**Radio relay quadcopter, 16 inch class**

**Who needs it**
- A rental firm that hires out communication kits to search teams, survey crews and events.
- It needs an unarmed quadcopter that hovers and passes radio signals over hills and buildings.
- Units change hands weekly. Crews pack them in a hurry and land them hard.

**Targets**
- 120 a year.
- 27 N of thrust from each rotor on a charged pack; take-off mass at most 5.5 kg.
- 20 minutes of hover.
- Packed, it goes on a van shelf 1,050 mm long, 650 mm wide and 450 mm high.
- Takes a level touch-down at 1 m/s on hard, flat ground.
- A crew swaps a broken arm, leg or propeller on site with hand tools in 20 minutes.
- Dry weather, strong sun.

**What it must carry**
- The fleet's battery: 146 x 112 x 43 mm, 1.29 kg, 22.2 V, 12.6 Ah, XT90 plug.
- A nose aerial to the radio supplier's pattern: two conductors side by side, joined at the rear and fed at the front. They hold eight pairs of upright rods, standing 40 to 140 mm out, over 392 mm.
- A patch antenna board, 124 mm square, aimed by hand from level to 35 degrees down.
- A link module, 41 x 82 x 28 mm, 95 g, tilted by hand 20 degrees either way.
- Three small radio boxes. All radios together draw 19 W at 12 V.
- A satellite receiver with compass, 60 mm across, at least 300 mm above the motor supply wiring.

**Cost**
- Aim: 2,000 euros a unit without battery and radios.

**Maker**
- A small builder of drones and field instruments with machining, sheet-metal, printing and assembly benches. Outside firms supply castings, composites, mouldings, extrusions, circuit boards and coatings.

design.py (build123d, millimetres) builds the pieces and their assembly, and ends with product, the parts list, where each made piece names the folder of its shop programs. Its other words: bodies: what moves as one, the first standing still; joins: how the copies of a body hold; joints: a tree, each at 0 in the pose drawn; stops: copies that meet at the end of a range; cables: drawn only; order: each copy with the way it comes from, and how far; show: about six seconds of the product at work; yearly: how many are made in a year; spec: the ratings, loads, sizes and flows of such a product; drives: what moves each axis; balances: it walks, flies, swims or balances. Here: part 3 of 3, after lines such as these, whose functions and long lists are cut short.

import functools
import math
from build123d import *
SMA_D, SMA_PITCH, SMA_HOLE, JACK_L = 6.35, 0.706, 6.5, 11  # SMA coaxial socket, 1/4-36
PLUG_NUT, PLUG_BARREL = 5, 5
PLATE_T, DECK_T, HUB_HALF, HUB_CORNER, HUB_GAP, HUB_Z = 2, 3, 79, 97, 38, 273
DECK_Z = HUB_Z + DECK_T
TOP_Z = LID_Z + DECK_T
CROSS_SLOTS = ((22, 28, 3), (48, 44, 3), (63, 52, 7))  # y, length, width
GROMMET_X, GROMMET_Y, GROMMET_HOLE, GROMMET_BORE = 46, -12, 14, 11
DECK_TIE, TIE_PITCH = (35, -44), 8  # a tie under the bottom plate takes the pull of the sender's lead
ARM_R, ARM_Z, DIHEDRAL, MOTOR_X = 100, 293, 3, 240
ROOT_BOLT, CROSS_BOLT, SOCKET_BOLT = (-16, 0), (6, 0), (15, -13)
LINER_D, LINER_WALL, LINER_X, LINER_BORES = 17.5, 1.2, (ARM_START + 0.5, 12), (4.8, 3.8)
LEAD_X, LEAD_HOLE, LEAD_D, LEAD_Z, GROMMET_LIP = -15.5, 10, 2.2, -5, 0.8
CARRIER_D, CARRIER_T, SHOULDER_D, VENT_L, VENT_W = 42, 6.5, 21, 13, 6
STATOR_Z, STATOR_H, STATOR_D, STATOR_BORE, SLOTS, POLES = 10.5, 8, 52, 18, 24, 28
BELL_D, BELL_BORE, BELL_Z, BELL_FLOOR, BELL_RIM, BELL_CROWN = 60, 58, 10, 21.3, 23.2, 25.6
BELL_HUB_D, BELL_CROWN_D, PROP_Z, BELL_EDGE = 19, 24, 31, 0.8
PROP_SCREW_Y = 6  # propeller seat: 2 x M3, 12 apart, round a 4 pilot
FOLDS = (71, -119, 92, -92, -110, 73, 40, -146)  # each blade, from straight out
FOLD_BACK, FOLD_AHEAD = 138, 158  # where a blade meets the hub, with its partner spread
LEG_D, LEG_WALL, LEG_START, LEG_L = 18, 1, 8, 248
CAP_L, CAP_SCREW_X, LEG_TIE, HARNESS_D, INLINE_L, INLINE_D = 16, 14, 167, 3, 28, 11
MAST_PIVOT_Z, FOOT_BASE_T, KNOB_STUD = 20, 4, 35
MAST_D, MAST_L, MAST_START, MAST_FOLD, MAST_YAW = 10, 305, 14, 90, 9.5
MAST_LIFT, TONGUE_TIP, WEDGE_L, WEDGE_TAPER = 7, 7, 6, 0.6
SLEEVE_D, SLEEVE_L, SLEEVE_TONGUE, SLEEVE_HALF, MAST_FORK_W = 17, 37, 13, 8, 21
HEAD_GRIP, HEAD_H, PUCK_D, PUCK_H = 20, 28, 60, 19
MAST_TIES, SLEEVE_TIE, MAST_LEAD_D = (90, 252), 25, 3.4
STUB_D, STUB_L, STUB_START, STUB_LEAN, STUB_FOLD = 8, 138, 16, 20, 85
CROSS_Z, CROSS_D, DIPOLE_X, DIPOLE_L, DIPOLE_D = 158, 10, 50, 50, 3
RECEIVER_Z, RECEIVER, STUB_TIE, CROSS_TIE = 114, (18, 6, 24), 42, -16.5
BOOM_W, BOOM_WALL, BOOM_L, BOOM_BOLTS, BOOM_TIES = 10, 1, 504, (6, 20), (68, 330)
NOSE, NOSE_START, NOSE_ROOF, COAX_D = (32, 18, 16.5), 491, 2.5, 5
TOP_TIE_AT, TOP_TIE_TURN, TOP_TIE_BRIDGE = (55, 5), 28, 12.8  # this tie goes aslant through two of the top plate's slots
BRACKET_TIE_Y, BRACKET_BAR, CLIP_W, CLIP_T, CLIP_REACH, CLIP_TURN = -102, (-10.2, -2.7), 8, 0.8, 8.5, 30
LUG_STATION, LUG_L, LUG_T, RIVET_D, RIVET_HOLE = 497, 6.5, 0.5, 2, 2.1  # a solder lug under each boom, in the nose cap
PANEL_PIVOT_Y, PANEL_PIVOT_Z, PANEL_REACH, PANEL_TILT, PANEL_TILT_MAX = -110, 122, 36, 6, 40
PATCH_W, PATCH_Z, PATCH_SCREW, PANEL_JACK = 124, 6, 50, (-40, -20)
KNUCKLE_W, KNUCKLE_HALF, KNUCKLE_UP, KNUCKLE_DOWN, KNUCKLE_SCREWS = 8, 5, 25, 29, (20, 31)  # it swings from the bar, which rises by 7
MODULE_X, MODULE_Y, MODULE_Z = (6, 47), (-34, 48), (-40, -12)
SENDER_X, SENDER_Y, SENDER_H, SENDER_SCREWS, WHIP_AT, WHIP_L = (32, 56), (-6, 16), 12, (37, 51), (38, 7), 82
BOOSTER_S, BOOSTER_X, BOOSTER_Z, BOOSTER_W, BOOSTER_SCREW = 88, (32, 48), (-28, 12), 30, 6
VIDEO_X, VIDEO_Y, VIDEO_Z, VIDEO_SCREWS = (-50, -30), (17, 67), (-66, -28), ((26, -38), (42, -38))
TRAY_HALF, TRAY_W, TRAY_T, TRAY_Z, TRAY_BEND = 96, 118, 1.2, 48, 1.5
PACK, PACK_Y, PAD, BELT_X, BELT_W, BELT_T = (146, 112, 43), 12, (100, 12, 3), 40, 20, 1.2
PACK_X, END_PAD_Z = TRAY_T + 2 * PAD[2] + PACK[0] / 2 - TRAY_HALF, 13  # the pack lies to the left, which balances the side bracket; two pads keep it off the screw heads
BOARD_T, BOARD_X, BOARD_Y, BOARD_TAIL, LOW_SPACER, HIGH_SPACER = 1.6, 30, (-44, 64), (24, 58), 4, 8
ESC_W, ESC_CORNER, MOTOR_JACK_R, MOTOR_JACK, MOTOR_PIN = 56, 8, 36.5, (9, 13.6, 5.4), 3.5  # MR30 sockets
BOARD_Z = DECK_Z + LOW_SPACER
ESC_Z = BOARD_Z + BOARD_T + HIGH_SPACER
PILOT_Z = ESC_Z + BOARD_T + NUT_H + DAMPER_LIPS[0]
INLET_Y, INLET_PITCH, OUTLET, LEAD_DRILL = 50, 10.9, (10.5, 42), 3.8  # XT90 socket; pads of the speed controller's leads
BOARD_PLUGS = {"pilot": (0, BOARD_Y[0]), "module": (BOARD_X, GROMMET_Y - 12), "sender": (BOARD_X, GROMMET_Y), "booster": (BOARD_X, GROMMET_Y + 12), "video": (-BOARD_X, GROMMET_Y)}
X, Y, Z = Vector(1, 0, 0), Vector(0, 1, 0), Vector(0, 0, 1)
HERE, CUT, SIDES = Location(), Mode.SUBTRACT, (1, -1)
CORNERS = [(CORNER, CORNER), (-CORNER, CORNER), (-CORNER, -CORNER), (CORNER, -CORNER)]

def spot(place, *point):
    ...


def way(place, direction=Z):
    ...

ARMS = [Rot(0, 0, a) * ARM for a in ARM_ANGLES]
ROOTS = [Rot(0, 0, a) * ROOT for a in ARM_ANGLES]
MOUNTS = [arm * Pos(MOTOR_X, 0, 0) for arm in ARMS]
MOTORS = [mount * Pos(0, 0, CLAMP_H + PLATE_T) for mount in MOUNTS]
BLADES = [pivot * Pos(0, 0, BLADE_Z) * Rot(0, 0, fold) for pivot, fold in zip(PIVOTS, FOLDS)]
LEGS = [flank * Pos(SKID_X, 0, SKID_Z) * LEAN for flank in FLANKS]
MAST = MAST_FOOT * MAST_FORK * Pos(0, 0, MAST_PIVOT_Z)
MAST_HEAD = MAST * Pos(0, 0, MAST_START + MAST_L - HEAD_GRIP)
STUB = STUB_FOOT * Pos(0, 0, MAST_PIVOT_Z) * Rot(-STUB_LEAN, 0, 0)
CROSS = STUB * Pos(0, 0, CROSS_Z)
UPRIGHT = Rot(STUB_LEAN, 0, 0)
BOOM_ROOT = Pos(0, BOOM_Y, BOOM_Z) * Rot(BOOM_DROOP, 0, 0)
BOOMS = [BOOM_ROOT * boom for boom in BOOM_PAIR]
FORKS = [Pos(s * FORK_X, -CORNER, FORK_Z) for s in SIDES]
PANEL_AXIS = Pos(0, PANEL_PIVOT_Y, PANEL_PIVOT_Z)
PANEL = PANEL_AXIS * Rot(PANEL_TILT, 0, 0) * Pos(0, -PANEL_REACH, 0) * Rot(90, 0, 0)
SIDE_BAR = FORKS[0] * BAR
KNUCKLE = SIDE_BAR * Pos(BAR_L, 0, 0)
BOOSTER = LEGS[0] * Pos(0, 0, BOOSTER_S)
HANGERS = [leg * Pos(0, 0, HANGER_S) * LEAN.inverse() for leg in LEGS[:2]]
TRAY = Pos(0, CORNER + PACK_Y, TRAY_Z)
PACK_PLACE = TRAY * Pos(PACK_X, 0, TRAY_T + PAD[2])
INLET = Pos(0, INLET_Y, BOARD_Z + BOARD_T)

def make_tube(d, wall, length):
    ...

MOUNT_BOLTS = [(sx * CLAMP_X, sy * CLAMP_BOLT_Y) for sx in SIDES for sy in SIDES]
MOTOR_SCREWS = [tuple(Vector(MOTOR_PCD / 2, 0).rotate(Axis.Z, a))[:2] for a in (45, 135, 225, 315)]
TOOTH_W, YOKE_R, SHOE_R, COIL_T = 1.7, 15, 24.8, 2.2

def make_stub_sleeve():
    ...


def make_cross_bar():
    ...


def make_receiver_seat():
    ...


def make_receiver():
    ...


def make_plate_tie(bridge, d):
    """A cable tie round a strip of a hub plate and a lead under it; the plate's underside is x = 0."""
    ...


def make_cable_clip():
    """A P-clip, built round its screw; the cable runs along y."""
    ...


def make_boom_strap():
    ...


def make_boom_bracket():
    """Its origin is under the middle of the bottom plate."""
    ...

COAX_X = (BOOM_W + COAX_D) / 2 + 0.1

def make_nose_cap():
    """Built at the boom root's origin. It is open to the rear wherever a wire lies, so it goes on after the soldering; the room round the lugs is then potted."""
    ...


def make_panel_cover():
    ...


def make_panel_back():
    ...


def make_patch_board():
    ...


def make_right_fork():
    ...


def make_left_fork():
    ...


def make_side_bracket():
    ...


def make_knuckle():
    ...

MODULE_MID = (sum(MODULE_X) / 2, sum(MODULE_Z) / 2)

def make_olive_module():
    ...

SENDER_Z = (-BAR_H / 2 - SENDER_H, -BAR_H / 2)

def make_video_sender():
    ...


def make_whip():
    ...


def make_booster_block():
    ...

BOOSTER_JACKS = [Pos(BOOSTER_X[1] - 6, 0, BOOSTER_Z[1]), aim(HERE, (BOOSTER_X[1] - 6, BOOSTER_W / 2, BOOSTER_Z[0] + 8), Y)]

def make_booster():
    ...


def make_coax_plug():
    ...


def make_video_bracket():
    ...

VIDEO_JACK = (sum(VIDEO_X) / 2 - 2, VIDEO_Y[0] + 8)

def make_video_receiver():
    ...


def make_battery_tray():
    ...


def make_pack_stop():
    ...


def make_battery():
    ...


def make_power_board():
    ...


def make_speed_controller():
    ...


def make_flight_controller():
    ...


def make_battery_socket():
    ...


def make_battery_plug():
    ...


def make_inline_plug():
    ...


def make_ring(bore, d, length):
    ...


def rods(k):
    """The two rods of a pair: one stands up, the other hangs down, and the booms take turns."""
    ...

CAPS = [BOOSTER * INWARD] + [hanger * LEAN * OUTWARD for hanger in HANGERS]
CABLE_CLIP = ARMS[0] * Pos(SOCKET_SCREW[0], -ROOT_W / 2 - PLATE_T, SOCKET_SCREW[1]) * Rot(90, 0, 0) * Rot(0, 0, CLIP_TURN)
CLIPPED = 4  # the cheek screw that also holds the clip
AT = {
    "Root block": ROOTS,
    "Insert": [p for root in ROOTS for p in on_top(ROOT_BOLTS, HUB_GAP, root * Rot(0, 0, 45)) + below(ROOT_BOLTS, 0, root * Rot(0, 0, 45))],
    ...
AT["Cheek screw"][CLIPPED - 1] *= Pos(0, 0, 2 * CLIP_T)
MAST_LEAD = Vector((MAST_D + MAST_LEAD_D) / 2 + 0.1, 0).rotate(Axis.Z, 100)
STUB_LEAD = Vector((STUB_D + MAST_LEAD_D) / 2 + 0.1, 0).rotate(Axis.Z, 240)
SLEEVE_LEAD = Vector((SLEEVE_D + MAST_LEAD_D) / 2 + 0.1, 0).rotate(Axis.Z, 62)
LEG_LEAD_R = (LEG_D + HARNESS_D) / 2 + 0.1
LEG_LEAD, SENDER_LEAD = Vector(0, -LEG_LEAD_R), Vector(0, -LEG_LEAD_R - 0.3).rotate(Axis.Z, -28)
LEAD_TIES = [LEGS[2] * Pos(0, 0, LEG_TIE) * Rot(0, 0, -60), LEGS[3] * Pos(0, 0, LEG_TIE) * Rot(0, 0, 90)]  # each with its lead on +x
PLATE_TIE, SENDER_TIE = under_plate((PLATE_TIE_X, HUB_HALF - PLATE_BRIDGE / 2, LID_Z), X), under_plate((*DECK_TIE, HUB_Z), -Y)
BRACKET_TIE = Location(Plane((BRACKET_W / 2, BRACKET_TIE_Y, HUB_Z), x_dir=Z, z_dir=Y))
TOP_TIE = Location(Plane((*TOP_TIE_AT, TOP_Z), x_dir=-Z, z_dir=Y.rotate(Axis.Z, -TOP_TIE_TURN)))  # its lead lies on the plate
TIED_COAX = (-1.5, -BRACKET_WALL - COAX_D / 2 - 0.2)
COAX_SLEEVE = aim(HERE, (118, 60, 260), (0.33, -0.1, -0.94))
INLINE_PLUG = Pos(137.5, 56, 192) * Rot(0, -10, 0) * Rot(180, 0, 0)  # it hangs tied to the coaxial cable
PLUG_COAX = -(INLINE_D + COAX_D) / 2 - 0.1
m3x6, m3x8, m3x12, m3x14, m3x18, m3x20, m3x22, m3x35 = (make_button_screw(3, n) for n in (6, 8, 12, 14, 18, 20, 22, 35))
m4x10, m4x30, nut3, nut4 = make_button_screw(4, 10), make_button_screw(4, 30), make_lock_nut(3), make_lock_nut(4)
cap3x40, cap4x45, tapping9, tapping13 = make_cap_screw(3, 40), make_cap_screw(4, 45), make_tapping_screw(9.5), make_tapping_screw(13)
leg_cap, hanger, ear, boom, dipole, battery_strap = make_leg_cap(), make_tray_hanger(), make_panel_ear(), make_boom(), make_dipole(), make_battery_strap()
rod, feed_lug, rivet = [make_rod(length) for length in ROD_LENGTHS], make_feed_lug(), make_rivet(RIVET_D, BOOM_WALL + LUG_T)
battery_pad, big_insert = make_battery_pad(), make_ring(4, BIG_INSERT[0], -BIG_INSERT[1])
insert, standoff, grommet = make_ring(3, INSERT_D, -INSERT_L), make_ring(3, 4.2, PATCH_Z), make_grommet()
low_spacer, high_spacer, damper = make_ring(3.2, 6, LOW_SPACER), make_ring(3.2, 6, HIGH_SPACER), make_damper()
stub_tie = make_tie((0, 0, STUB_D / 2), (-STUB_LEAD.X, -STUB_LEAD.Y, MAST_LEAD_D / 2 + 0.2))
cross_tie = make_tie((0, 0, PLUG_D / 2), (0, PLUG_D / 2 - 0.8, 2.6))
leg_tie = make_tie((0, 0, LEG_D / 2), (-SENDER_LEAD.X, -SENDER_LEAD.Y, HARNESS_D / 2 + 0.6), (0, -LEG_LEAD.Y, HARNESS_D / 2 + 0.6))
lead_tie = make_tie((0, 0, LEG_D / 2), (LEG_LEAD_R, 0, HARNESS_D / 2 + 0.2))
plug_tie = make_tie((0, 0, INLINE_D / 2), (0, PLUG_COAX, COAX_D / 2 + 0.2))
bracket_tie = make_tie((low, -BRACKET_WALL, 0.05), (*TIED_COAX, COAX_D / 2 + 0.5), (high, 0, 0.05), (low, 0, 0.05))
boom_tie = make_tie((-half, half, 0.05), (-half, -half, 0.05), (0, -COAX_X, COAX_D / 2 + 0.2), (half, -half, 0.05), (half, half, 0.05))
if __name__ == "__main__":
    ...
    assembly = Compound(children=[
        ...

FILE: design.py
        STUB * make_stub_sleeve(),  # Stub sleeve-1
        STUB * Pos(0, 0, STUB_START) * make_tube(STUB_D, LEG_WALL, STUB_L),  # Stub tube-1
        AT["Stub bolt"][0] * m3x20,  # Stub bolt-1
        AT["Stub nut"][0] * nut3,  # Stub nut-1
        CROSS * make_cross_bar(),  # Cross bar-1
        *[p * dipole for p in AT["Dipole"]],  # Dipole
        STUB * Pos(0, 0, RECEIVER_Z) * make_receiver_seat(),  # Receiver seat-1
        STUB * Pos(0, -6, RECEIVER_Z) * make_receiver(),  # Control receiver-1
        STUB * Pos(0, 0, STUB_TIE) * Rot(0, 0, 180) * stub_tie,  # Stub tie-1
        CROSS * Pos(0, 0, CROSS_TIE) * Rot(0, 0, 180) * cross_tie,  # Cross tie-1
        LEGS[0] * Pos(0, 0, LEG_TIE) * Rot(0, 0, 180) * leg_tie,  # Leg tie-1
        *[p * lead_tie for p in LEAD_TIES],  # Lead tie
        SENDER_TIE * make_plate_tie(TIE_PITCH - 2.2, HARNESS_D),  # Deck tie-1
        INLINE_PLUG * make_inline_plug(),  # Inline plug-1
        INLINE_PLUG * Rot(0, 0, -90) * plug_tie,  # Plug tie-1
        BRACKET_TIE * bracket_tie,  # Bracket tie-1
        TOP_TIE * make_plate_tie(TOP_TIE_BRIDGE, COAX_D),  # Top tie-1
        CABLE_CLIP * make_cable_clip(),  # Cable clip-1
        COAX_SLEEVE * Pos(0, 0, -5) * make_ring(COAX_D, COAX_D + 2, 10),  # Coax sleeve-1
        Pos(0, 0, HUB_Z) * make_boom_bracket(),  # Boom bracket-1
        *[p * tapping13 for p in AT["Bracket screw"]],  # Bracket screw
        *[p * boom for p in BOOMS],  # Boom
        *[p * rod[0] for p in rods(0)],  # Rod A
        *[p * rod[1] for p in rods(1)],  # Rod B
        *[p * rod[2] for p in rods(2)],  # Rod C
        *[p * rod[3] for p in rods(3)],  # Rod D
        *[p * rod[4] for p in rods(4)],  # Rod E
        *[p * rod[5] for p in rods(5)],  # Rod F
        *[p * rod[6] for p in rods(6)],  # Rod G
        *[p * rod[7] for p in rods(7)],  # Rod H
        BOOM_ROOT * make_boom_strap(),  # Boom strap-1
        *[p * m3x22 for p in AT["Boom bolt"]],  # Boom bolt
        *[p * nut3 for p in AT["Boom nut"]],  # Boom nut

        *[p * feed_lug for p in AT["Feed lug"]],  # Feed lug
        *[p * rivet for p in AT["Feed rivet"]],  # Feed rivet
        BOOM_ROOT * make_nose_cap(),  # Nose cap-1
        *[p * boom_tie for p in AT["Boom tie"]],  # Boom tie
        PANEL * make_panel_back(),  # Panel back-1
        PANEL * make_panel_cover(),  # Panel cover-1
        PANEL * make_patch_board(),  # Patch antenna-1
        *[p * standoff for p in AT["Panel standoff"]],  # Panel standoff
        *[p * m3x6 for p in AT["Patch screw"]],  # Patch screw
        *[p * m3x8 for p in AT["Panel screw"]],  # Panel screw
        *[p * nut3 for p in AT["Panel nut"]],  # Panel nut
        *[p * ear for p in AT["Panel ear"]],  # Panel ear
        *[p * m3x12 for p in AT["Ear screw"]],  # Ear screw
        *[p * nut3 for p in AT["Ear nut"]],  # Ear nut
        FORKS[0] * make_right_fork(),  # Right fork-1
        FORKS[1] * make_left_fork(),  # Left fork-1
        *[p * m4x30 for p in AT["Pivot bolt"]],  # Pivot bolt
        AT["Knuckle bolt"][0] * m4x30,  # Knuckle bolt-1
        *[p * nut4 for p in AT["Pivot nut"]],  # Pivot nut
        FORKS[0] * make_side_bracket(),  # Side bracket-1
        KNUCKLE * make_knuckle(),  # Knuckle-1
        KNUCKLE * make_olive_module(),  # Link module-1
        SIDE_BAR * make_video_sender(),  # Video sender-1
        AT["Whip antenna"][0] * make_whip(),  # Whip antenna-1
        BOOSTER * make_booster_block(),  # Booster block-1
        BOOSTER * make_booster(),  # Booster-1
        AT["Coax plug"][0] * make_coax_plug(),  # Coax plug-1
        FORKS[1] * make_video_bracket(),  # Video bracket-1
        FORKS[1] * make_video_receiver(),  # Video receiver-1
        *[p * m3x8 for p in AT["Module screw"]],  # Module screw
        *[p * hanger for p in HANGERS],  # Tray hanger
        TRAY * make_battery_tray(),  # Battery tray-1
        *[p * big_insert for p in AT["Hanger insert"]],  # Hanger insert
        *[p * m4x10 for p in AT["Tray screw"]],  # Tray screw
        *[p * battery_pad for p in AT["Battery pad"]],  # Battery pad
        TRAY * Pos(TRAY_HALF - TRAY_T, 0, END_PAD_Z - PAD[1] / 2) * make_pack_stop(),  # Pack stop-1
        PACK_PLACE * make_battery(),  # Battery-1
        *[p * battery_strap for p in AT["Battery strap"]],  # Battery strap
        Pos(0, 0, BOARD_Z) * make_power_board(),  # Power board-1
        Pos(0, 0, ESC_Z) * make_speed_controller(),  # Speed controller-1
        Pos(0, 0, PILOT_Z) * make_flight_controller(),  # Flight controller-1
        INLET * make_battery_socket(),  # Battery socket-1
        INLET * make_battery_plug(),  # Battery plug-1
        *[p * m3x35 for p in AT["Stack screw"]],  # Stack screw
        *[p * m3x14 for p in AT["Tail screw"]],  # Tail screw
        *[p * nut3 for p in AT["Deck nut"]],  # Deck nut
        *[p * low_spacer for p in AT["Low spacer"]],  # Low spacer
        *[p * high_spacer for p in AT["High spacer"]],  # High spacer
        *[p * damper for p in AT["Damper"]],  # Damper
        *[p * nut3 for p in AT["Damper nut"]],  # Damper nut
        *[p * nut3 for p in AT["Stack nut"]],  # Stack nut
        *[p * grommet for p in AT["Grommet"]],  # Grommet
    ])


# ---------------------------------------------------------------- the product
def copies(name, *numbers):
    return [f"{name}-{n}" for n in numbers or range(1, len(AT[name]) + 1)]


def share(name, k, each):
    """The copies of a piece that belong to the k-th arm, leg or pivot, counted from 0."""
    return copies(name, *range(k * each + 1, (k + 1) * each + 1))


def rounded(vector):
    return [round(v, 4) for v in vector]


def put(names, direction, travel=40):
    return {"put": [names] if isinstance(names, str) else names, "from": rounded(direction), "travel": travel}


def drive_in(name, *numbers, travel=45):
    """Steps that bring screws or nuts in along their own axes."""
    steps = {}
    for n in numbers or range(1, len(AT[name]) + 1):
        steps.setdefault(tuple(rounded(way(AT[name][n - 1]))), []).append(f"{name}-{n}")
    return [put(names, direction, travel) for direction, names in steps.items()]


def span(k, each):
    return range(k * each + 1, (k + 1) * each + 1)


def first(name):
    return {"put": [name]}


def tied(*names):
    return [{"put": [name], "in_place": "tied"} for name in names]


def group(name, *steps):
    return {"group": name, "steps": list(steps)}


def hub_piece(kind, k):
    return f"{'Red' if k % 2 else 'Black'} hub {kind}-{k // 2 + 1}"


def blade_name(j):
    return f"Blade {'CW' if j // 2 % 2 else 'CCW'}-{j // 4 * 2 + j % 2 + 1}"


def arm_steps(k):
    """One arm with its motor, built aside; the plug is soldered to the leads once they are threaded through the tube and its liner."""
    n, up = k + 1, way(MOTORS[k])
    return [
        group(f"tube {n}", first(f"Arm tube-{n}"), put(f"Root liner-{n}", -way(ARMS[k], X), 50), put(f"Lead grommet-{n}", up)),
        group(f"arm {n}", first(f"Motor plate-{n}"), *drive_in("Mount bolt", *span(k, 4)), put([f"{name}-{n}" for name in MOTOR_PARTS], up), *drive_in("Motor screw", *span(k, 4)),
              put(share("Tube clamp", k, 4)[:2], -up, 45), put(f"@tube {n}", -up, 45), put(share("Tube clamp", k, 4)[2:], -up), put(f"Mount plate-{n}", -up),
              *drive_in("Mount nut", *span(k, 4)))]


def root_steps(k):
    """A root block with its inserts, cheeks and arm socket, built aside; its bolts follow the arm."""
    n, side = k + 1, way(ARMS[k], Y)
    return group(f"root {n}", first(f"Root block-{n}"), *drive_in("Insert", *span(k, 8)), put(f"Root cheek-{2 * n - 1}", side), put(f"Arm socket-{n}", -side),
                 put(f"Root cheek-{2 * n}", -side), *drive_in("Cheek screw", *[j for j in span(k, 4) if j != CLIPPED]))


def propeller_steps(k):
    """A propeller is built aside from blades paired within 0.02 g and balanced on its pilot hole; its two screws are driven with the blades spread."""
    name, up, washers = f"propeller {k + 1}", way(MOTORS[k]), share("Blade washer", k, 4)
    return [group(f"bar {k + 1}", first(hub_piece("bar", k)), *drive_in("Propeller screw", *span(k, 2))),
            group(name, first(hub_piece("strap", k)), *drive_in("Blade screw", *span(k, 2)), put(share("Blade bush", k, 2), -up), put(share("Wave washer", k, 2), -up),
                  put(washers[1::2], -up), put([blade_name(2 * k), blade_name(2 * k + 1)], -up), put(washers[0::2], -up), put(f"@bar {k + 1}", -up), *drive_in("Blade nut", *span(k, 2))),
            put(f"@{name}", up)]


MOTOR_PARTS = ("Stator carrier", "Stator", "Stator winding", "Bell", "Magnet ring")
ROD_NAMES = [f"Rod {letter}" for letter in "ABCDEFGH"]
FOUR, STUB_UP, PANEL_FRONT, BOOM_UP = range(4), way(STUB), way(PANEL), way(BOOM_ROOT)
ORDER = [
    first("Bottom plate-1"), put(copies("Grommet"), Z),
    *[root_steps(k) for k in FOUR], *[put(f"@root {k + 1}", Z) for k in FOUR], *drive_in("Corner screw"),
    put(copies("Leg socket", 1, 2, 3, 4), -Z), *drive_in("Socket screw"),
    put("Boom bracket-1", -Z), *drive_in("Bracket screw"),
    *drive_in("Stack screw"), *drive_in("Deck nut"), *drive_in("Tail screw"), *drive_in("Low spacer"),
    group("power stage", first("Power board-1"), put("Battery socket-1", Z), *drive_in("High spacer"), put("Speed controller-1", Z)),  # its two supply leads are soldered on the bench
    put("@power stage", Z), *drive_in("Stack nut"),
    group("pilot", first("Flight controller-1"), *drive_in("Damper")), put("@pilot", Z), *drive_in("Damper nut"),  # these lock nuts are run down only until they touch
    *[put(f"Leg-{k + 1}", -way(LEGS[k])) for k in FOUR], *drive_in("Leg bolt", travel=22), *drive_in("Leg nut", travel=15),
    *[step for n, rear, front in ((1, 1, 4), (2, 2, 3)) for step in (
        group(f"skid {n}", first(f"Skid-{n}"), put(f"Skid tee-{rear}", Y, 150), put(f"Skid tee-{front}", -Y, 150)), put(f"@skid {n}", -way(LEGS[n - 1])))],
    *drive_in("Tee bolt"), *drive_in("Tee nut"), *drive_in("Rubber foot"),
    *[step for k in FOUR for step in (*arm_steps(k), put(f"@arm {k + 1}", way(ARMS[k], X), 80), put(f"Motor plug-{k + 1}", way(ROOTS[k], X), 8))],
    *drive_in("Root bolt", travel=50), *drive_in("Root nut", travel=15), *drive_in("Cheek bolt"), *drive_in("Cheek nut", travel=15),
    *drive_in("Mouth bolt"), *drive_in("Mouth nut", travel=15), *tied("Deck tie-1"),
    put("Top plate-1", Z), *drive_in("Plate screw"), put(["Mast foot-1", "Stub foot-1"], Z), *drive_in("Foot screw"),
    group("mast", first("Mast tube-1"), put("Mast sleeve-1", -Z), put("Mast head-1", Z), put("Satellite puck-1", Z)),
    put("@mast", Z), *drive_in("Mast knob"), *drive_in("Mast nut"), *tied(*copies("Mast tie"), "Sleeve tie-1", "Plate tie-1"),
    group("stub", first("Stub tube-1"), put("Stub sleeve-1", -STUB_UP), put("Receiver seat-1", STUB_UP, 60), put("Cross bar-1", STUB_UP),
          put("Control receiver-1", -way(STUB, Y)), *drive_in("Dipole")),
    put("@stub", STUB_UP), *drive_in("Stub bolt"), *drive_in("Stub nut"), *tied("Stub tie-1", "Cross tie-1"),
    *[step for k in (0, 1) for step in (group(f"hanger {k + 1}", first(f"Tray hanger-{k + 1}"), *drive_in("Hanger insert", *span(k, 2))),
                                        put(f"@hanger {k + 1}", -way(CAPS[k + 1], Y)), put(f"Leg cap-{k + 2}", way(CAPS[k + 1], Y)))],
    *drive_in("Clamp screw", 11, 12, 13, 14),
    group("booster", first("Booster block-1"), put("Booster-1", way(BOOSTER, X)), *drive_in("Module screw", 5, 6)),
    put("@booster", way(BOOSTER, X)), put("Leg cap-1", way(CAPS[0], Y)), *drive_in("Clamp screw", 9, 10), *drive_in("Coax plug", travel=15),
    put("Battery tray-1", Y, 130), *[{"put": share("Tray screw", k, 2), "path": [[-20 * s, 0, 0], [0, 0, 20], [0, 130, 0]]} for k, s in enumerate(SIDES)],
    *drive_in("Battery pad", 1, 2, travel=20), *drive_in("Battery pad", 3, travel=20), *drive_in("Battery pad", 4, travel=20), {"put": ["Pack stop-1"], "path": [[-10, 0, 0], [0, 0, 20], [0, 130, 0]]},
    group("side bracket", first("Side bracket-1"), put("Video sender-1", -way(SIDE_BAR)), *drive_in("Module screw", 3, 4)),
    put("@side bracket", Y, 20), put("Right fork-1", -Y),
    group("video receiver", first("Video bracket-1"), put("Video receiver-1", -X), *drive_in("Module screw", 7, 8)),
    put("@video receiver", Y, 15), put("Left fork-1", -Y), *drive_in("Clamp screw", *range(1, 9)), put("Whip antenna-1", -way(SIDE_BAR), 7),
    group("module", first("Link module-1"), put("Knuckle-1", way(KNUCKLE)), *drive_in("Module screw", 1, 2)), put("@module", way(KNUCKLE, X)),
    group("panel", first("Panel back-1"), put(copies("Panel standoff"), -PANEL_FRONT), put(copies("Panel ear"), -PANEL_FRONT), *drive_in("Ear screw"), *drive_in("Ear nut"),
          put("Patch antenna-1", PANEL_FRONT), *drive_in("Patch screw"), put("Panel cover-1", PANEL_FRONT), *drive_in("Panel screw"), *drive_in("Panel nut")),
    put("@panel", PANEL_FRONT), *drive_in("Pivot bolt"), *drive_in("Knuckle bolt"), *drive_in("Pivot nut", travel=15),
    *[step for b in (0, 1) for step in (
        group(f"boom {b + 1}", first(f"Boom-{b + 1}"), *[put(f"{name}-{b + 1}", way(rods(k)[b])) for k, name in enumerate(ROD_NAMES)],
              put(f"Feed lug-{b + 1}", -BOOM_UP), *drive_in("Feed rivet", b + 1)), put(f"@boom {b + 1}", BOOM_UP))],
    put("Boom strap-1", BOOM_UP), *drive_in("Boom bolt"), *drive_in("Boom nut", travel=15), put("Nose cap-1", -way(BOOM_ROOT, Y)), *tied(*copies("Boom tie")),
    *tied("Bracket tie-1", "Top tie-1"), put("Cable clip-1", way(CABLE_CLIP), 15), *drive_in("Cheek screw", CLIPPED), put("Coax sleeve-1", way(COAX_SLEEVE), 15),
    *tied("Leg tie-1", "Lead tie-1", "Lead tie-2"), put("Inline plug-1", X), *tied("Plug tie-1"),
    *[step for k in FOUR for step in propeller_steps(k)],
    *[{"put": [c], "in_place": "threaded"} for c in copies("Battery strap")],  # they lie open while the pack goes in
    {"put": ["Battery-1"], "path": [[0, 0, 20], [0, 130, 0]]}, put("Battery plug-1", Y),
]

BODIES = {"frame": []}
for k in FOUR:
    BODIES[f"rotor {k + 1}"] = [f"Bell-{k + 1}", f"Magnet ring-{k + 1}", hub_piece("bar", k), hub_piece("strap", k), *share("Blade washer", k, 4),
                                *[c for name in ("Blade bush", "Wave washer", "Blade screw", "Blade nut", "Propeller screw") for c in share(name, k, 2)]]
BODIES |= {f"blade {j + 1}": [blade_name(j)] for j in range(8)}
BODIES |= {
    "mast": ["Mast sleeve-1", "Mast tube-1", "Mast head-1", "Satellite puck-1", "Sleeve tie-1", *copies("Mast tie")],
    "stub": ["Stub sleeve-1", "Stub tube-1", "Cross bar-1", "Receiver seat-1", "Control receiver-1", "Stub tie-1", "Cross tie-1", *copies("Dipole")],
    "panel": ["Panel back-1", "Panel cover-1", "Patch antenna-1",
              *[c for name in ("Panel standoff", "Patch screw", "Panel screw", "Panel nut", "Panel ear", "Ear screw", "Ear nut") for c in copies(name)]],
    "module": ["Knuckle-1", "Link module-1", *copies("Module screw", 1, 2)],
}


def hinge(name, on, moves, place, axis, **more):
    return {"name": name, "type": "hinge", "on": on, "moves": moves, "at": rounded(place.position), "axis": rounded(way(place, axis)), **more}


def blade_hinge(j):
    limits, partner = (-FOLD_AHEAD, FOLD_BACK) if j // 2 % 2 else (-FOLD_BACK, FOLD_AHEAD), j ^ 1
    return hinge(f"blade {j + 1}", f"rotor {j // 2 + 1}", f"blade {j + 1}", BLADES[j], Z, range=[limit - FOLDS[j] for limit in limits],
                 after={f"blade {partner + 1}": -FOLDS[partner]}, holds_by=[f"Blade washer-{2 * j + 2}", blade_name(j)])


JOINTS = [
    *[hinge(f"rotor {k + 1}", "frame", f"rotor {k + 1}", MOTORS[k], Z) for k in FOUR],
    *[blade_hinge(j) for j in range(8)],
    {"name": "mast fold", "type": "turn-slide", "on": "frame", "moves": "mast", "at": rounded(spot(MAST, 0, 0, -MAST_LIFT)), "axis": [0, 0, 1], "about": rounded(way(MAST, X)),
     "range": {"slide": [0, MAST_LIFT], "turn": [0, MAST_FOLD]}, "after": {"mast fold.slide": MAST_LIFT}, "holds_by": ["Mast foot-1", "Mast sleeve-1"]},
    hinge("stub fold", "frame", "stub", STUB, X, range=[0, STUB_FOLD], holds_by=["Stub foot-1", "Stub sleeve-1"]),
    hinge("panel tilt", "frame", "panel", PANEL_AXIS, X, range=[-PANEL_TILT, PANEL_TILT_MAX - PANEL_TILT], holds_by=["Right fork-1", "Panel ear-1"]),
    hinge("module tilt", "frame", "module", KNUCKLE, Y, range=[-KNUCKLE_UP, KNUCKLE_DOWN], holds_by=["Side bracket-1", "Knuckle-1"]),
]
STOPS = [
    *[{"joint": "mast fold.turn", "at": end, "between": ["Mast foot-1", "Mast sleeve-1"]} for end in (0, MAST_FOLD)],
    *[{"joint": "mast fold.slide", "at": end, "between": [by, "Mast sleeve-1"]} for end, by in ((0, "Mast foot-1"), (MAST_LIFT, "Mast knob-1"))],
    *[{"joint": joint["name"], "at": end, "between": joint["holds_by"]} for joint in JOINTS[-3:] for end in joint["range"]],
]

JOINS = [
    *[[c, f"Root block-{k + 1}", "press"] for k in FOUR for c in share("Insert", k, 8)],  # knurled and melted in
    *[[f"Arm tube-{k + 1}", c, "clamp"] for k in FOUR for c in (f"Arm socket-{k + 1}", *share("Tube clamp", k, 4))],
    *[[f"Root liner-{k + 1}", f"Arm tube-{k + 1}", "snap"] for k in FOUR],
    *[[f"Leg-{k + 1}", f"Leg socket-{k + 1}", "clamp"] for k in FOUR],
    *[[c, f"Tray hanger-{k + 1}", "press"] for k in (0, 1) for c in share("Hanger insert", k, 2)],  # knurled and melted in
    *[[tube, f"Skid tee-{k + 1}", "clamp"] for k in FOUR for tube in (f"Leg-{k + 1}", "Skid-1" if CORNERS[k][0] > 0 else "Skid-2")],
    *[[c, f"Skid-{k + 1}", how] for k in (0, 1) for c in share("Rubber foot", k, 2) for how in ("press", "glue")],
    *[[f"Leg-{n}", c, "clamp"] for n, parts in ((1, ("Booster block-1", "Leg cap-1", "Tray hanger-1", "Leg cap-2")), (2, ("Tray hanger-2", "Leg cap-3")),
                                                (3, ("Left fork-1", "Video bracket-1")), (4, ("Right fork-1", "Side bracket-1"))) for c in parts],
    *[[a, b, "glue"] for a, b in (("Mast tube-1", "Mast sleeve-1"), ("Mast tube-1", "Mast head-1"), ("Stub tube-1", "Stub sleeve-1"),
                                  ("Stub tube-1", "Cross bar-1"), ("Stub tube-1", "Receiver seat-1"), ("Dipole-1", "Cross bar-1"),
                                  ("Dipole-2", "Cross bar-1"), ("Nose cap-1", "Boom-1"), ("Nose cap-1", "Boom-2"))],
    ["Satellite puck-1", "Mast head-1", "glue"], ["Control receiver-1", "Receiver seat-1", "glue"],  # double-sided tape
    *[[c, "Battery tray-1", "glue"] for c in (*copies("Battery pad", 1, 2, 3), "Pack stop-1")], ["Battery pad-4", "Battery pad-3", "glue"],  # double-sided tape
    *[[f"{name}-{b}", f"Boom-{b}", how] for name in ROD_NAMES for b in (1, 2) for how in ("press", "stake")],
    *[[c, "Panel back-1", "press"] for c in copies("Panel standoff")],  # self-clinching
    *[[c, "Mast tube-1", "tie"] for c in copies("Mast tie")], ["Stub tie-1", "Stub tube-1", "tie"], ["Cross tie-1", "Cross bar-1", "tie"],
    ["Leg tie-1", "Leg-1", "tie"], *[[c, "Boom-1", "tie"] for c in copies("Boom tie")],
    *[[tie, held, "tie"] for tie, held in (("Sleeve tie-1", "Mast sleeve-1"), ("Plate tie-1", "Top plate-1"), ("Deck tie-1", "Bottom plate-1"), ("Bracket tie-1", "Boom bracket-1"), ("Top tie-1", "Top plate-1"),
                                           ("Lead tie-1", "Leg-3"), ("Lead tie-2", "Leg-4"), ("Plug tie-1", "Inline plug-1"))],
    *[[c, held, "tie"] for c in copies("Battery strap") for held in ("Battery-1", "Battery tray-1")],  # closed by hook and loop
    ["Battery socket-1", "Power board-1", "solder"],
    ["Battery plug-1", "Battery socket-1", "press"], *[[c, "Speed controller-1", "press"] for c in copies("Motor plug")],  # held by their sprung contacts and pulled by hand
]


def cable(d, finish, *points):
    """A cable through points (body, place, point[, direction]); without a direction it runs smoothly from neighbour to neighbour."""
    spots = [spot(place, *point) for _, place, point, *_ in points]
    through = []
    for k, (body, place, _, *heading) in enumerate(points):
        ahead = way(place, Vector(heading[0])) if heading else (spots[k + 1] - spots[k]).normalized() + (spots[k] - spots[k - 1]).normalized()
        through.append([body, rounded(spots[k]), rounded(ahead.normalized())])
    return {"d": d, "finish": finish, "through": through}


def free(*points):
    return [("frame", HERE, point) for point in points]


def phase_lead(k, phase):
    """From the winding, down into the arm tube and under the liner's two sleeves to the plug; the bow leaves slack to pull the plug."""
    v = phase * (LEAD_D + 0.2)
    return cable(LEAD_D, "black rubber", ("frame", MOTORS[k], (LEAD_X, v, STATOR_Z - COIL_T), -Z), ("frame", MOUNTS[k], (LEAD_X, v, 7), -Z),
                 ("frame", MOUNTS[k], (LEAD_X - 10, v, LEAD_Z), -X), ("frame", ARMS[k], (MOTOR_X / 2, v, 5), -X), ("frame", ARMS[k], (LINER_X[1], v, LEAD_Z), -X),
                 ("frame", ARMS[k], (ROOT_BOLT[0], v, LEAD_Z), -X), ("frame", AT["Motor plug"][k], (MOTOR_JACK[0], phase * MOTOR_PIN, 0), -X))


def feed_wire(b, *between):
    """From the coaxial cable's end, round the front of the booms to the lug of one of them."""
    return cable(1, ("steel", "white plastic")[b], ("frame", BOOMS[0], (COAX_X - 0.5, -NOSE_START - 8, 1.2 * b - 0.8), -Y), *[("frame", BOOM_ROOT, point) for point in between],
                 ("frame", AT["Feed lug"][b], (0, 1 - LUG_L, -LUG_T - 0.3), Y))


def from_board(plug, offset=0):
    """Out of a side plug of the power board and down through the grommet."""
    x, y = BOARD_PLUGS[plug]
    s = math.copysign(1, x)
    return [("frame", HERE, (x - 2 * s, y, PLUG_Z), X * s), ("frame", HERE, (s * GROMMET_X, GROMMET_Y + offset, DECK_Z), (0.4 * s, -0.06 * offset, -1))]


def through_tie(place, point, run, body="frame"):
    """A short straight under a tie or clip."""
    return [(body, place, tuple(Vector(point) + Vector(run) * s), run) for s in (-2, 2)]


def into_hub(x):
    """Down through the top plate's rear slot to the flight controller."""
    return [("frame", HERE, (x, CROSS_SLOTS[-1][0], TOP_Z), (0, -0.2, -1)), ("frame", HERE, (0.8 * x, 46, PILOT_PLUG_Z), -Y), ("frame", HERE, (x / 4, 19, PILOT_PLUG_Z), -Y)]


PLUG_Z, PILOT_PLUG_Z, SHEATH = BOARD_Z + BOARD_T + 1.5, PILOT_Z + BOARD_T + 2, "black rubber"
# Supply but for the leads on the masts, the boom and the legs:
#   22.2 V (25.2 full), 78 A peak: battery with its own fuse -> XT90 plug, the only hard break -> power board -> speed controller (4 x 45 A) -> keyed MR30 plug (30 A) and three leads to each motor (19.5 A peak).
#   5 V 2 A, fused, from the power board: flight controller, which feeds and reads the satellite puck and the control receiver.
#   12 V 2 A, fused, from the power board: link module, video sender, booster and video receiver, each by a four-core lead.
#   The flight controller commands the speed controller by a flat lead. The motors have no brake or encoder, and start only on command.
CABLES = [
    *[phase_lead(k, phase) for k in FOUR for phase in (-1, 0, 1)],
    *[cable(5, finish, ("frame", PACK_PLACE, (-60 + 4 * s, 24, PACK[2]), Z), *free((-62 + 5 * s, 108, 199)), ("frame", HERE, (-22 + 5.5 * s, 128, 262), (0.5, 0.1, 1)),
            ("frame", INLET, (s * INLET_PITCH / 2, 44, 5), -Y)) for s, finish in ((1, "red rubber"), (-1, SHEATH))],
    *[cable(4.5, finish, ("frame", HERE, (s * OUTLET[0], OUTLET[1], BOARD_Z + BOARD_T), (0, -0.6, 0.75)),
            ("frame", HERE, (s * 8, ESC_W / 2 - 2, ESC_Z + BOARD_T), (-0.5 * s, -0.85, 0.1))) for s, finish in ((1, "red rubber"), (-1, SHEATH))],
    cable(1.2, "white plastic", ("frame", HERE, (-3, -ESC_W / 2, ESC_Z + BOARD_T + 1.5), -Y), ("frame", HERE, (-3, -33, PILOT_Z - 1), Z), ("frame", HERE, (-3, -19, PILOT_PLUG_Z), Y)),
    cable(2.5, SHEATH, ("frame", HERE, (0, BOARD_Y[0] + 2, PLUG_Z), -Y), ("frame", HERE, (2, -55, 293), Z), ("frame", HERE, (4, -44, PILOT_PLUG_Z), Y), ("frame", HERE, (4, -19, PILOT_PLUG_Z), Y)),
    cable(MAST_LEAD_D, SHEATH, ("mast", MAST_HEAD, (16, 5, HEAD_H), (0.4, 0, -1)), ("mast", MAST_HEAD, (17, 10, 8), -Z),
          ("mast", MAST, (MAST_LEAD.X, MAST_LEAD.Y, MAST_TIES[1] + 12), -Z), ("mast", MAST, (MAST_LEAD.X, MAST_LEAD.Y, MAST_TIES[1] - 12), -Z), ("mast", MAST, (-6.5, 4.5, 160), -Z),
          ("mast", MAST, (MAST_LEAD.X, MAST_LEAD.Y, MAST_TIES[0]), -Z), *[("mast", MAST, (SLEEVE_LEAD.X, SLEEVE_LEAD.Y, z), -Z) for z in (SLEEVE_L, SLEEVE_TIE)],
          *free((-51, 80, 340), (-52, 94, 323), (-50, 91, 306), (-37, 77, 307)), ("frame", PLATE_TIE, (-MAST_LEAD_D / 2 - 0.2, 0, 0), Z),
          *free((-6, 59, 308), (-6, 40, PILOT_PLUG_Z + 2)), ("frame", HERE, (-5, 19, PILOT_PLUG_Z), -Y)),
    cable(MAST_LEAD_D, SHEATH, ("stub", STUB, (0, -7.5, RECEIVER_Z - RECEIVER[2] / 2), -Z), *[("stub", STUB, (STUB_LEAD.X, STUB_LEAD.Y, z), -Z) for z in (70, STUB_TIE - 1)],
          ("stub", STUB, (-14, -8, 22), (-0.8, 0, -0.8)), *into_hub(16)),
    *[cable(1.2, SHEATH, ("stub", CROSS * Pos(s * DIPOLE_X, 0, 0) * UPRIGHT, (-1.5 * s, 0, 6.5), X * -s), ("stub", CROSS, (s * 32, -5.5, 3)), ("stub", CROSS, (s * 11, -6.5, -4)),
            ("stub", STUB, (s * 3, -7.5, RECEIVER_Z + RECEIVER[2] / 2), -Z)) for s in SIDES],
    # The two boom ties take any pull on the coaxial cable. In the nose cap its shield is soldered to the right boom's lug and its core to the left one's
    feed_wire(0, (10.5, -BOOM_L - 1.5, -6), (6.8, -BOOM_L - 2.4, -9)), feed_wire(1, (10.5, -BOOM_L - 1.5, -4.6), (4, -BOOM_L - 2.4, -6), (-3, -BOOM_L - 2.2, -9.5)),
    cable(COAX_D, SHEATH, *[("frame", BOOMS[0], (COAX_X, -y, 0), Y) for y in (NOSE_START + 8, *BOOM_TIES[::-1])],
          *free((25, -180, 255), (26, -155, 267), (22, -130, 271)), ("frame", BRACKET_TIE, (*TIED_COAX, 0), (0.2, -0.05, 1)),
          ("frame", HERE, (19, -91, 278), (0, 0.64, 0.77)), ("frame", HERE, (19, -86.5, 291), Z), ("frame", HERE, (19.5, -86.5, 308), Z),
          ("frame", HERE, (21, -81.4, 320.7), (0.18, 0.68, 0.71)), ("frame", HERE, (24, -69, 326), (0.26, 0.97, 0)),
          ("frame", TOP_TIE, (-COAX_D / 2 - 0.2, 0, 0), Z), *free((86, 50, 321)),
          *through_tie(CABLE_CLIP, (CLIP_REACH, 0, COAX_D / 2 + CLIP_T + 0.1), -Y), *through_tie(COAX_SLEEVE, (0, 0, 0), Z), *through_tie(INLINE_PLUG, (PLUG_COAX, 0, 0), Z),
          ("frame", AT["Coax plug"][0], (0, 0, PLUG_NUT + PLUG_BARREL), -Z)),
    cable(HARNESS_D, SHEATH, ("frame", BOOSTER * BOOSTER_JACKS[1], (0, 0, JACK_L), Z), *free((168, 104, 80), (196, 72, 80)), ("module", KNUCKLE, (MODULE_MID[0], MODULE_Y[1] + 8, MODULE_MID[1]), -Y)),
    cable(HARNESS_D, SHEATH, *from_board("sender"), *free((44, -24, 261)), ("frame", SENDER_TIE, (-HARNESS_D / 2 - 0.2, 0, 0), Z),
          *free((32, -55, 257), (11, -46, 234), (19, -22, 198), (44, 14, 179), (67, 42, 170)), ("frame", LEGS[0], (SENDER_LEAD.X, SENDER_LEAD.Y, LEG_TIE), (0.3, -0.15, 1)),
          *free((91, 40, 193), (113, 39, 196), (126, 42, 218)), ("frame", INLINE_PLUG, (0, 0, -INLINE_L / 2), Z)),
    cable(HARNESS_D, SHEATH, ("frame", INLINE_PLUG, (0, 0, INLINE_L / 2), Z), *free((152, 36, 155), (163, 2, 124)), ("frame", SIDE_BAR, (SENDER_X[1] - 6, SENDER_Y[1], SENDER_Z[1] - 4), -Y)),
    cable(HARNESS_D, SHEATH, *from_board("booster", 3.1), *free((56, 16, 240)), *[("frame", LEGS[0], (0, LEG_LEAD.Y, LEG_TIE + s), -Z) for s in (8, -4)],
          ("frame", BOOSTER, (17, -11, 45)), ("frame", BOOSTER, (BOOSTER_X[0] + 3, -10, BOOSTER_Z[1]), -Z)),
    cable(HARNESS_D, SHEATH, *from_board("module", -3.1), *free((56, -32, 240)), *[("frame", LEAD_TIES[1], (LEG_LEAD_R, 0, s), -Z) for s in (18, -7)],
          *free((104, -22, 130), (136, 10, 102), (176, 34, 98)), ("module", KNUCKLE, (MODULE_X[0] + 10, MODULE_Y[1], MODULE_MID[1]), -Y)),
    cable(HARNESS_D, SHEATH, *from_board("video"), *free((-66, -32, 250), (-84, -44, 217)), *through_tie(LEAD_TIES[0], (LEG_LEAD_R, 0, 0), -Z), *free((-112, -32, 150)),
          ("frame", FORKS[1], (VIDEO_JACK[0], VIDEO_Y[1] - 12, VIDEO_Z[1]), -Z)),
    cable(HARNESS_D, SHEATH, ("panel", PANEL, (*PANEL_JACK, -8), -Z), *free((-52, -70, 110), (-88, -14, 136), (-128, -18, 140)), ("frame", FORKS[1], (*VIDEO_JACK, VIDEO_Z[1] + 9), -Z)),
]


def made(folder, material, finish, **more):
    return {"folder": folder, "material": material, "finish": finish, **more}


def bought(name, finish, grams, material=None, **more):
    return {"bought": name, "finish": finish, "grams": grams, **({"material": material} if material else {}), **more}


def tapped(start, end, d=3, pitch=0.5, male=False):
    return {"male": male, "d": d, "pitch": pitch, "from": list(start), "to": list(end)}


def folder_of(name):
    return name.lower().replace(" ", "_")


LAMINATE, ALUMINIUM, CARBON, BLACK, GREY = "phenolic laminate", "aluminium 6061-T6", "#1b1c1c plastic", "#1d1e1f plastic", "#444b4b plastic"
# Screws without a lock nut that end in metal threads are set with medium locking compound
STANDARD = {
    "ISO7380 M3x6": ("Patch screw",), "ISO7380 M3x8": ("Plate screw", "Corner screw", "Motor screw", "Propeller screw", "Panel screw", "Module screw"),
    "ISO7380 M3x12": ("Foot screw", "Ear screw"), "ISO7380 M3x14": ("Socket screw", "Tail screw"), "ISO7380 M3x18": ("Leg bolt",),
    "ISO7380 M3x20": ("Tee bolt", "Stub bolt"), "ISO7380 M3x22": ("Boom bolt",), "ISO7380 M3x35": ("Stack screw", "Mount bolt", "Mouth bolt"), "ISO4762 M3x40": ("Cheek bolt",),
    "ISO7380 M4x10": ("Tray screw",), "ISO7380 M4x30": ("Pivot bolt", "Knuckle bolt"), "ISO4762 M4x45": ("Root bolt",),
    "ISO10511 M3": ("Cheek nut", "Mouth nut", "Mount nut", "Blade nut", "Leg nut", "Tee nut", "Stub nut", "Boom nut", "Panel nut", "Ear nut", "Deck nut", "Stack nut", "Damper nut"),
    "ISO10511 M4": ("Root nut", "Pivot nut"), "TAPPING 2.9x9.5": ("Cheek screw",), "TAPPING 2.9x13": ("Clamp screw", "Bracket screw"),
    "INSERT M3x6": ("Insert",), "INSERT M4x8": ("Hanger insert",), "STANDOFF M3x6": ("Panel standoff",), "RIVET 2x1.5": ("Feed rivet",),
}
FINISHES = {**dict.fromkeys(("Plate screw", "Foot screw", "Panel screw", "Root bolt", "Cheek bolt", "Pivot bolt", "Knuckle bolt", "Boom bolt"), "zinc steel"),
            **dict.fromkeys(("Mount nut", "Blade nut"), "blackened steel"), "Feed rivet": "aluminium"}
ANODISED = "#1a1a1b anodised aluminium"
MOTOR = "brushless outrunner motor 5208, 340 rpm/V, 25.2 V 450 W, balanced"
PIECES = {
    **{name: made(folder_of(name), LAMINATE, CARBON) for name in ("Bottom plate", "Top plate", "Root cheek", "Mount plate")},
    **{name: made(folder_of(name), ALUMINIUM, ANODISED) for name in ("Arm tube", "Leg", "Skid", "Mast tube", "Stub tube")},
    "Motor plate": made("motor_plate", ALUMINIUM, ANODISED, threads=[tapped((x, y, 0), (x, y, PLATE_T)) for x, y in MOUNT_BOLTS]),
    **{name: made(folder_of(name), "PA12", BLACK) for name in (
        "Root block", "Root liner", "Leg cap", "Mast foot", "Mast sleeve", "Mast head", "Stub foot", "Stub sleeve", "Cross bar", "Receiver seat", "Boom bracket", "Nose cap", "Panel ear",
        "Right fork", "Left fork", "Side bracket", "Knuckle", "Booster block", "Video bracket", "Tray hanger")},
    **{name: made(folder_of(name), "PA12", GREY) for name in ("Arm socket", "Tube clamp", "Leg socket", "Skid tee")},
    "Boom": made("boom", "aluminium 6063-T6", "aluminium"),
    **{name: made(folder_of(name), "aluminium 6063-T6", "aluminium", set=True) for name in ROD_NAMES},
    **{f"{colour} hub {kind}": made(f"hub_{kind}", ALUMINIUM, finish) for kind in ("bar", "strap")
       for colour, finish in (("Black", ANODISED), ("Red", "#a01828 anodised aluminium"))},

    "Blade CCW": made("blade_ccw", "PA6-GF30", "#3c3d39 plastic"),
    "Blade CW": made("blade_cw", "PA6-GF30", "#3c3d39 plastic"),
    "Boom strap": made("boom_strap", "aluminium 5052-H32", "aluminium"),
    "Panel back": made("panel_back", "aluminium 5052-H32", ANODISED),
    "Panel cover": made("panel_cover", "ASA", "#161716 plastic"),
    "Battery tray": made("battery_tray", "aluminium 5052-H32", ANODISED),
    "Battery pad": made("battery_pad", "rubber EPDM", "black rubber"),
    "Pack stop": made("pack_stop", "foam", "black rubber"),
    "Power board": made("power_board", "FR4", BLACK),
    **{name: {"bought": size} | ({"finish": FINISHES[name]} if name in FINISHES else {}) for size, names in STANDARD.items() for name in names},
    "Blade screw": bought("button head screw M3 x 22, class 10.9, with a plain shank", "zinc steel", 1.4, "alloy steel 42CrMo4", threads=[tapped((0, 0, -14.5), (0, 0, -22), male=True)]),
    "Blade bush": bought("stainless spacer bush 3.1 x 5 x 9", "stainless steel", 0.85, "stainless steel 303"),
    "Blade washer": bought("PTFE shim washer 5.1 x 10 x 0.5", "black plastic", 0.1, "PTFE"),
    "Wave washer": bought("wave spring washer 5.1 x 10, 1.4 high, 20 N at 0.7", "stainless steel", 0.1, "stainless spring steel 301"),
    "Stator carrier": bought(MOTOR, ANODISED, 26, "aluminium", threads=[tapped((x, y, 0), (x, y, CARRIER_T)) for x, y in MOTOR_SCREWS]),
    "Bell": bought(MOTOR, ANODISED, 32, "aluminium", threads=[tapped((0, s * PROP_SCREW_Y, PROP_Z), (0, s * PROP_SCREW_Y, BELL_FLOOR)) for s in SIDES]),
    "Stator": bought(MOTOR, "steel", 46, "steel"),
    "Stator winding": bought(MOTOR, "copper", 30, "copper"),
    "Magnet ring": bought(MOTOR, "steel", 31, "steel"),
    "Motor plug": bought("MR30 plug, 3 pins, keyed, 30 A", BLACK, 2),
    "Lead grommet": bought("rubber sleeve grommet for a 10 hole", "black rubber", 0.4, "rubber"),
    "Feed lug": bought("tinned solder lug, 2 mm eye", "steel", 0.1, "copper"),
    "Coax plug": bought("SMA crimp plug for 5 mm cable", "brass", 3, "brass", threads=[tapped((0, 0, 0), (0, 0, PLUG_NUT), SMA_D, SMA_PITCH)]),
    "Rubber foot": bought("closed-cell sponge rubber foot 48 x 40 for 12 mm tube, 115 N at 10 squash", "#3a3f3c rubber", 10, "rubber"),
    "Mast knob": bought("thumb screw M4 x 35, fluted knob 20", BLACK, 6, "steel", threads=[tapped((0, 0, 0), (0, 0, -KNOB_STUD), 4, 0.7, True)]),
    "Mast nut": bought("self-locking thumb nut M4, fluted knob 20", BLACK, 3, "PA6", threads=[tapped((0, 0, 0), (0, 0, 8.5), 4, 0.7)]),
    **{name: bought("cable tie 2.5 x 100", BLACK, 0.3, "PA6", flexible=True) for name in (
        "Mast tie", "Sleeve tie", "Plate tie", "Stub tie", "Cross tie", "Boom tie", "Bracket tie", "Top tie", "Leg tie", "Lead tie", "Deck tie", "Plug tie")},
    "Cable clip": bought("nylon P-clip for 5 mm cable", BLACK, 0.4, "PA6"),
    "Coax sleeve": bought("heat-shrink sleeve for 5 mm cable, 10 long", "black rubber", 0.2, "rubber"),
    "Inline plug": bought("inline round plug and socket, 4 pins", BLACK, 5),
    "Satellite puck": bought("satellite receiver with compass, 5 V 0.5 W", BLACK, 36, "ABS"),
    "Control receiver": bought("radio control receiver, 5 V 0.5 W", "#b9b4ae plastic", 5),
    "Dipole": bought("wire dipole antenna with lead", BLACK, 1.5),
    "Patch antenna": bought("patch antenna board 124 x 124 with SMA socket", "green", 32, "FR4"),
    "Link module": bought("cased radio link module, 12 V 6 W", "#5b6134 plastic", 95, threads=[tapped((x, 0, MODULE_Z[1]), (x, 0, MODULE_Z[1] - 6)) for x in KNUCKLE_SCREWS]),
    "Video sender": bought("cased video transmitter, 12 V 4 W", ANODISED, 16, "aluminium", threads=[
        *[tapped((x, 0, SENDER_Z[1]), (x, 0, SENDER_Z[1] - 6)) for x in SENDER_SCREWS], tapped((*WHIP_AT, SENDER_Z[0]), (*WHIP_AT, SENDER_Z[0] - 6), SMA_D, SMA_PITCH, True)]),
    "Whip antenna": bought("stub antenna with a knuckle and SMA plug", BLACK, 11, threads=[tapped((0, 0, 0), (0, 0, -7), SMA_D, SMA_PITCH)]),
    "Booster": bought("cased inline radio module, 12 V 6 W", "aluminium", 48, "aluminium", threads=[
        *[tapped((BOOSTER_X[0], 0, s * BOOSTER_SCREW), (BOOSTER_X[0] + 6, 0, s * BOOSTER_SCREW)) for s in SIDES],
        tapped(spot(BOOSTER_JACKS[0], 0, 0, JACK_L - PLUG_NUT), spot(BOOSTER_JACKS[0], 0, 0, JACK_L), SMA_D, SMA_PITCH, True)]),
    "Video receiver": bought("cased video receiver, 12 V 3 W", BLACK, 45, threads=[tapped((VIDEO_X[1], y, z), (VIDEO_X[1] - 6, y, z)) for y, z in VIDEO_SCREWS]),
    "Battery": bought("lithium-ion battery pack 6S3P 21700, 22.2 V 12.6 Ah, with protection, 100 A fuse and thermistor", BLACK, 1290),
    "Battery strap": bought("hook-and-loop cinch strap 20 x 400 with a steel buckle", "black fabric", 11, "fabric", flexible=True),
    "Speed controller": bought("four-channel brushless speed controller with MR30 sockets, 25.2 V, 4 x 45 A", "#15181c plastic", 32, "FR4"),
    "Flight controller": bought("flight controller board with gyroscopes, accelerometers and barometer, 5 V 2 W", "#15181c plastic", 11, "FR4"),
    "Battery socket": bought("XT90PW-M board socket", "yellow plastic", 9),
    "Battery plug": bought("XT90-S anti-spark plug", "yellow plastic", 9),
    "Low spacer": bought("nylon spacer 3.2 x 6 x 4", BLACK, 0.1, "PA6"),
    "High spacer": bought("nylon spacer 3.2 x 6 x 8", BLACK, 0.2, "PA6"),
    "Damper": bought("silicone damping grommet M3 for a 4 hole", "black rubber", 0.2, "silicone"),
    "Grommet": bought("rubber grommet for a 14 hole", "black rubber", 0.6, "rubber"),
}

# Hover takes 4,500 rpm, 0.22 N m a rotor and 540 W in all; a full pack gives 7,000 rpm, 0.52 N m and 2.4 times the weight, an empty one 1.65 times
FULL_THRUST = 27  # newtons from each rotor
OPEN = {f"blade {j + 1}": -FOLDS[j] for j in range(8)}
product = {
    "name": "Radio relay quadcopter",
    "yearly": 120,
    "pieces": PIECES,
    "bodies": BODIES,
    "joins": JOINS,
    "joints": JOINTS,
    "stops": STOPS,
    "drives": [{"joint": f"rotor {k + 1}", "by": [f"Stator-{k + 1}", f"Magnet ring-{k + 1}"], "rated": 0.3, "peak": 0.52, "speed": 7000 * 6, "brake": False} for k in FOUR],
    "balances": True,
    "cables": CABLES,
    "order": ORDER,
    "show": [{"move": OPEN, "seconds": 1.5}, {"move": {"panel tilt": 25, "module tilt": 15}, "seconds": 1},
             {"move": {f"rotor {k + 1}": -1800 if k % 2 else 1800 for k in FOUR}, "seconds": 3.5, "steady": True}],
    "spec": {"grams": 4100, "volts": 22.2,
             "loads": [{"on": "Motor plate-1", "newtons": FULL_THRUST, "way": rounded(way(MOTORS[0])), "at": rounded(MOTORS[0].position)}]},
}
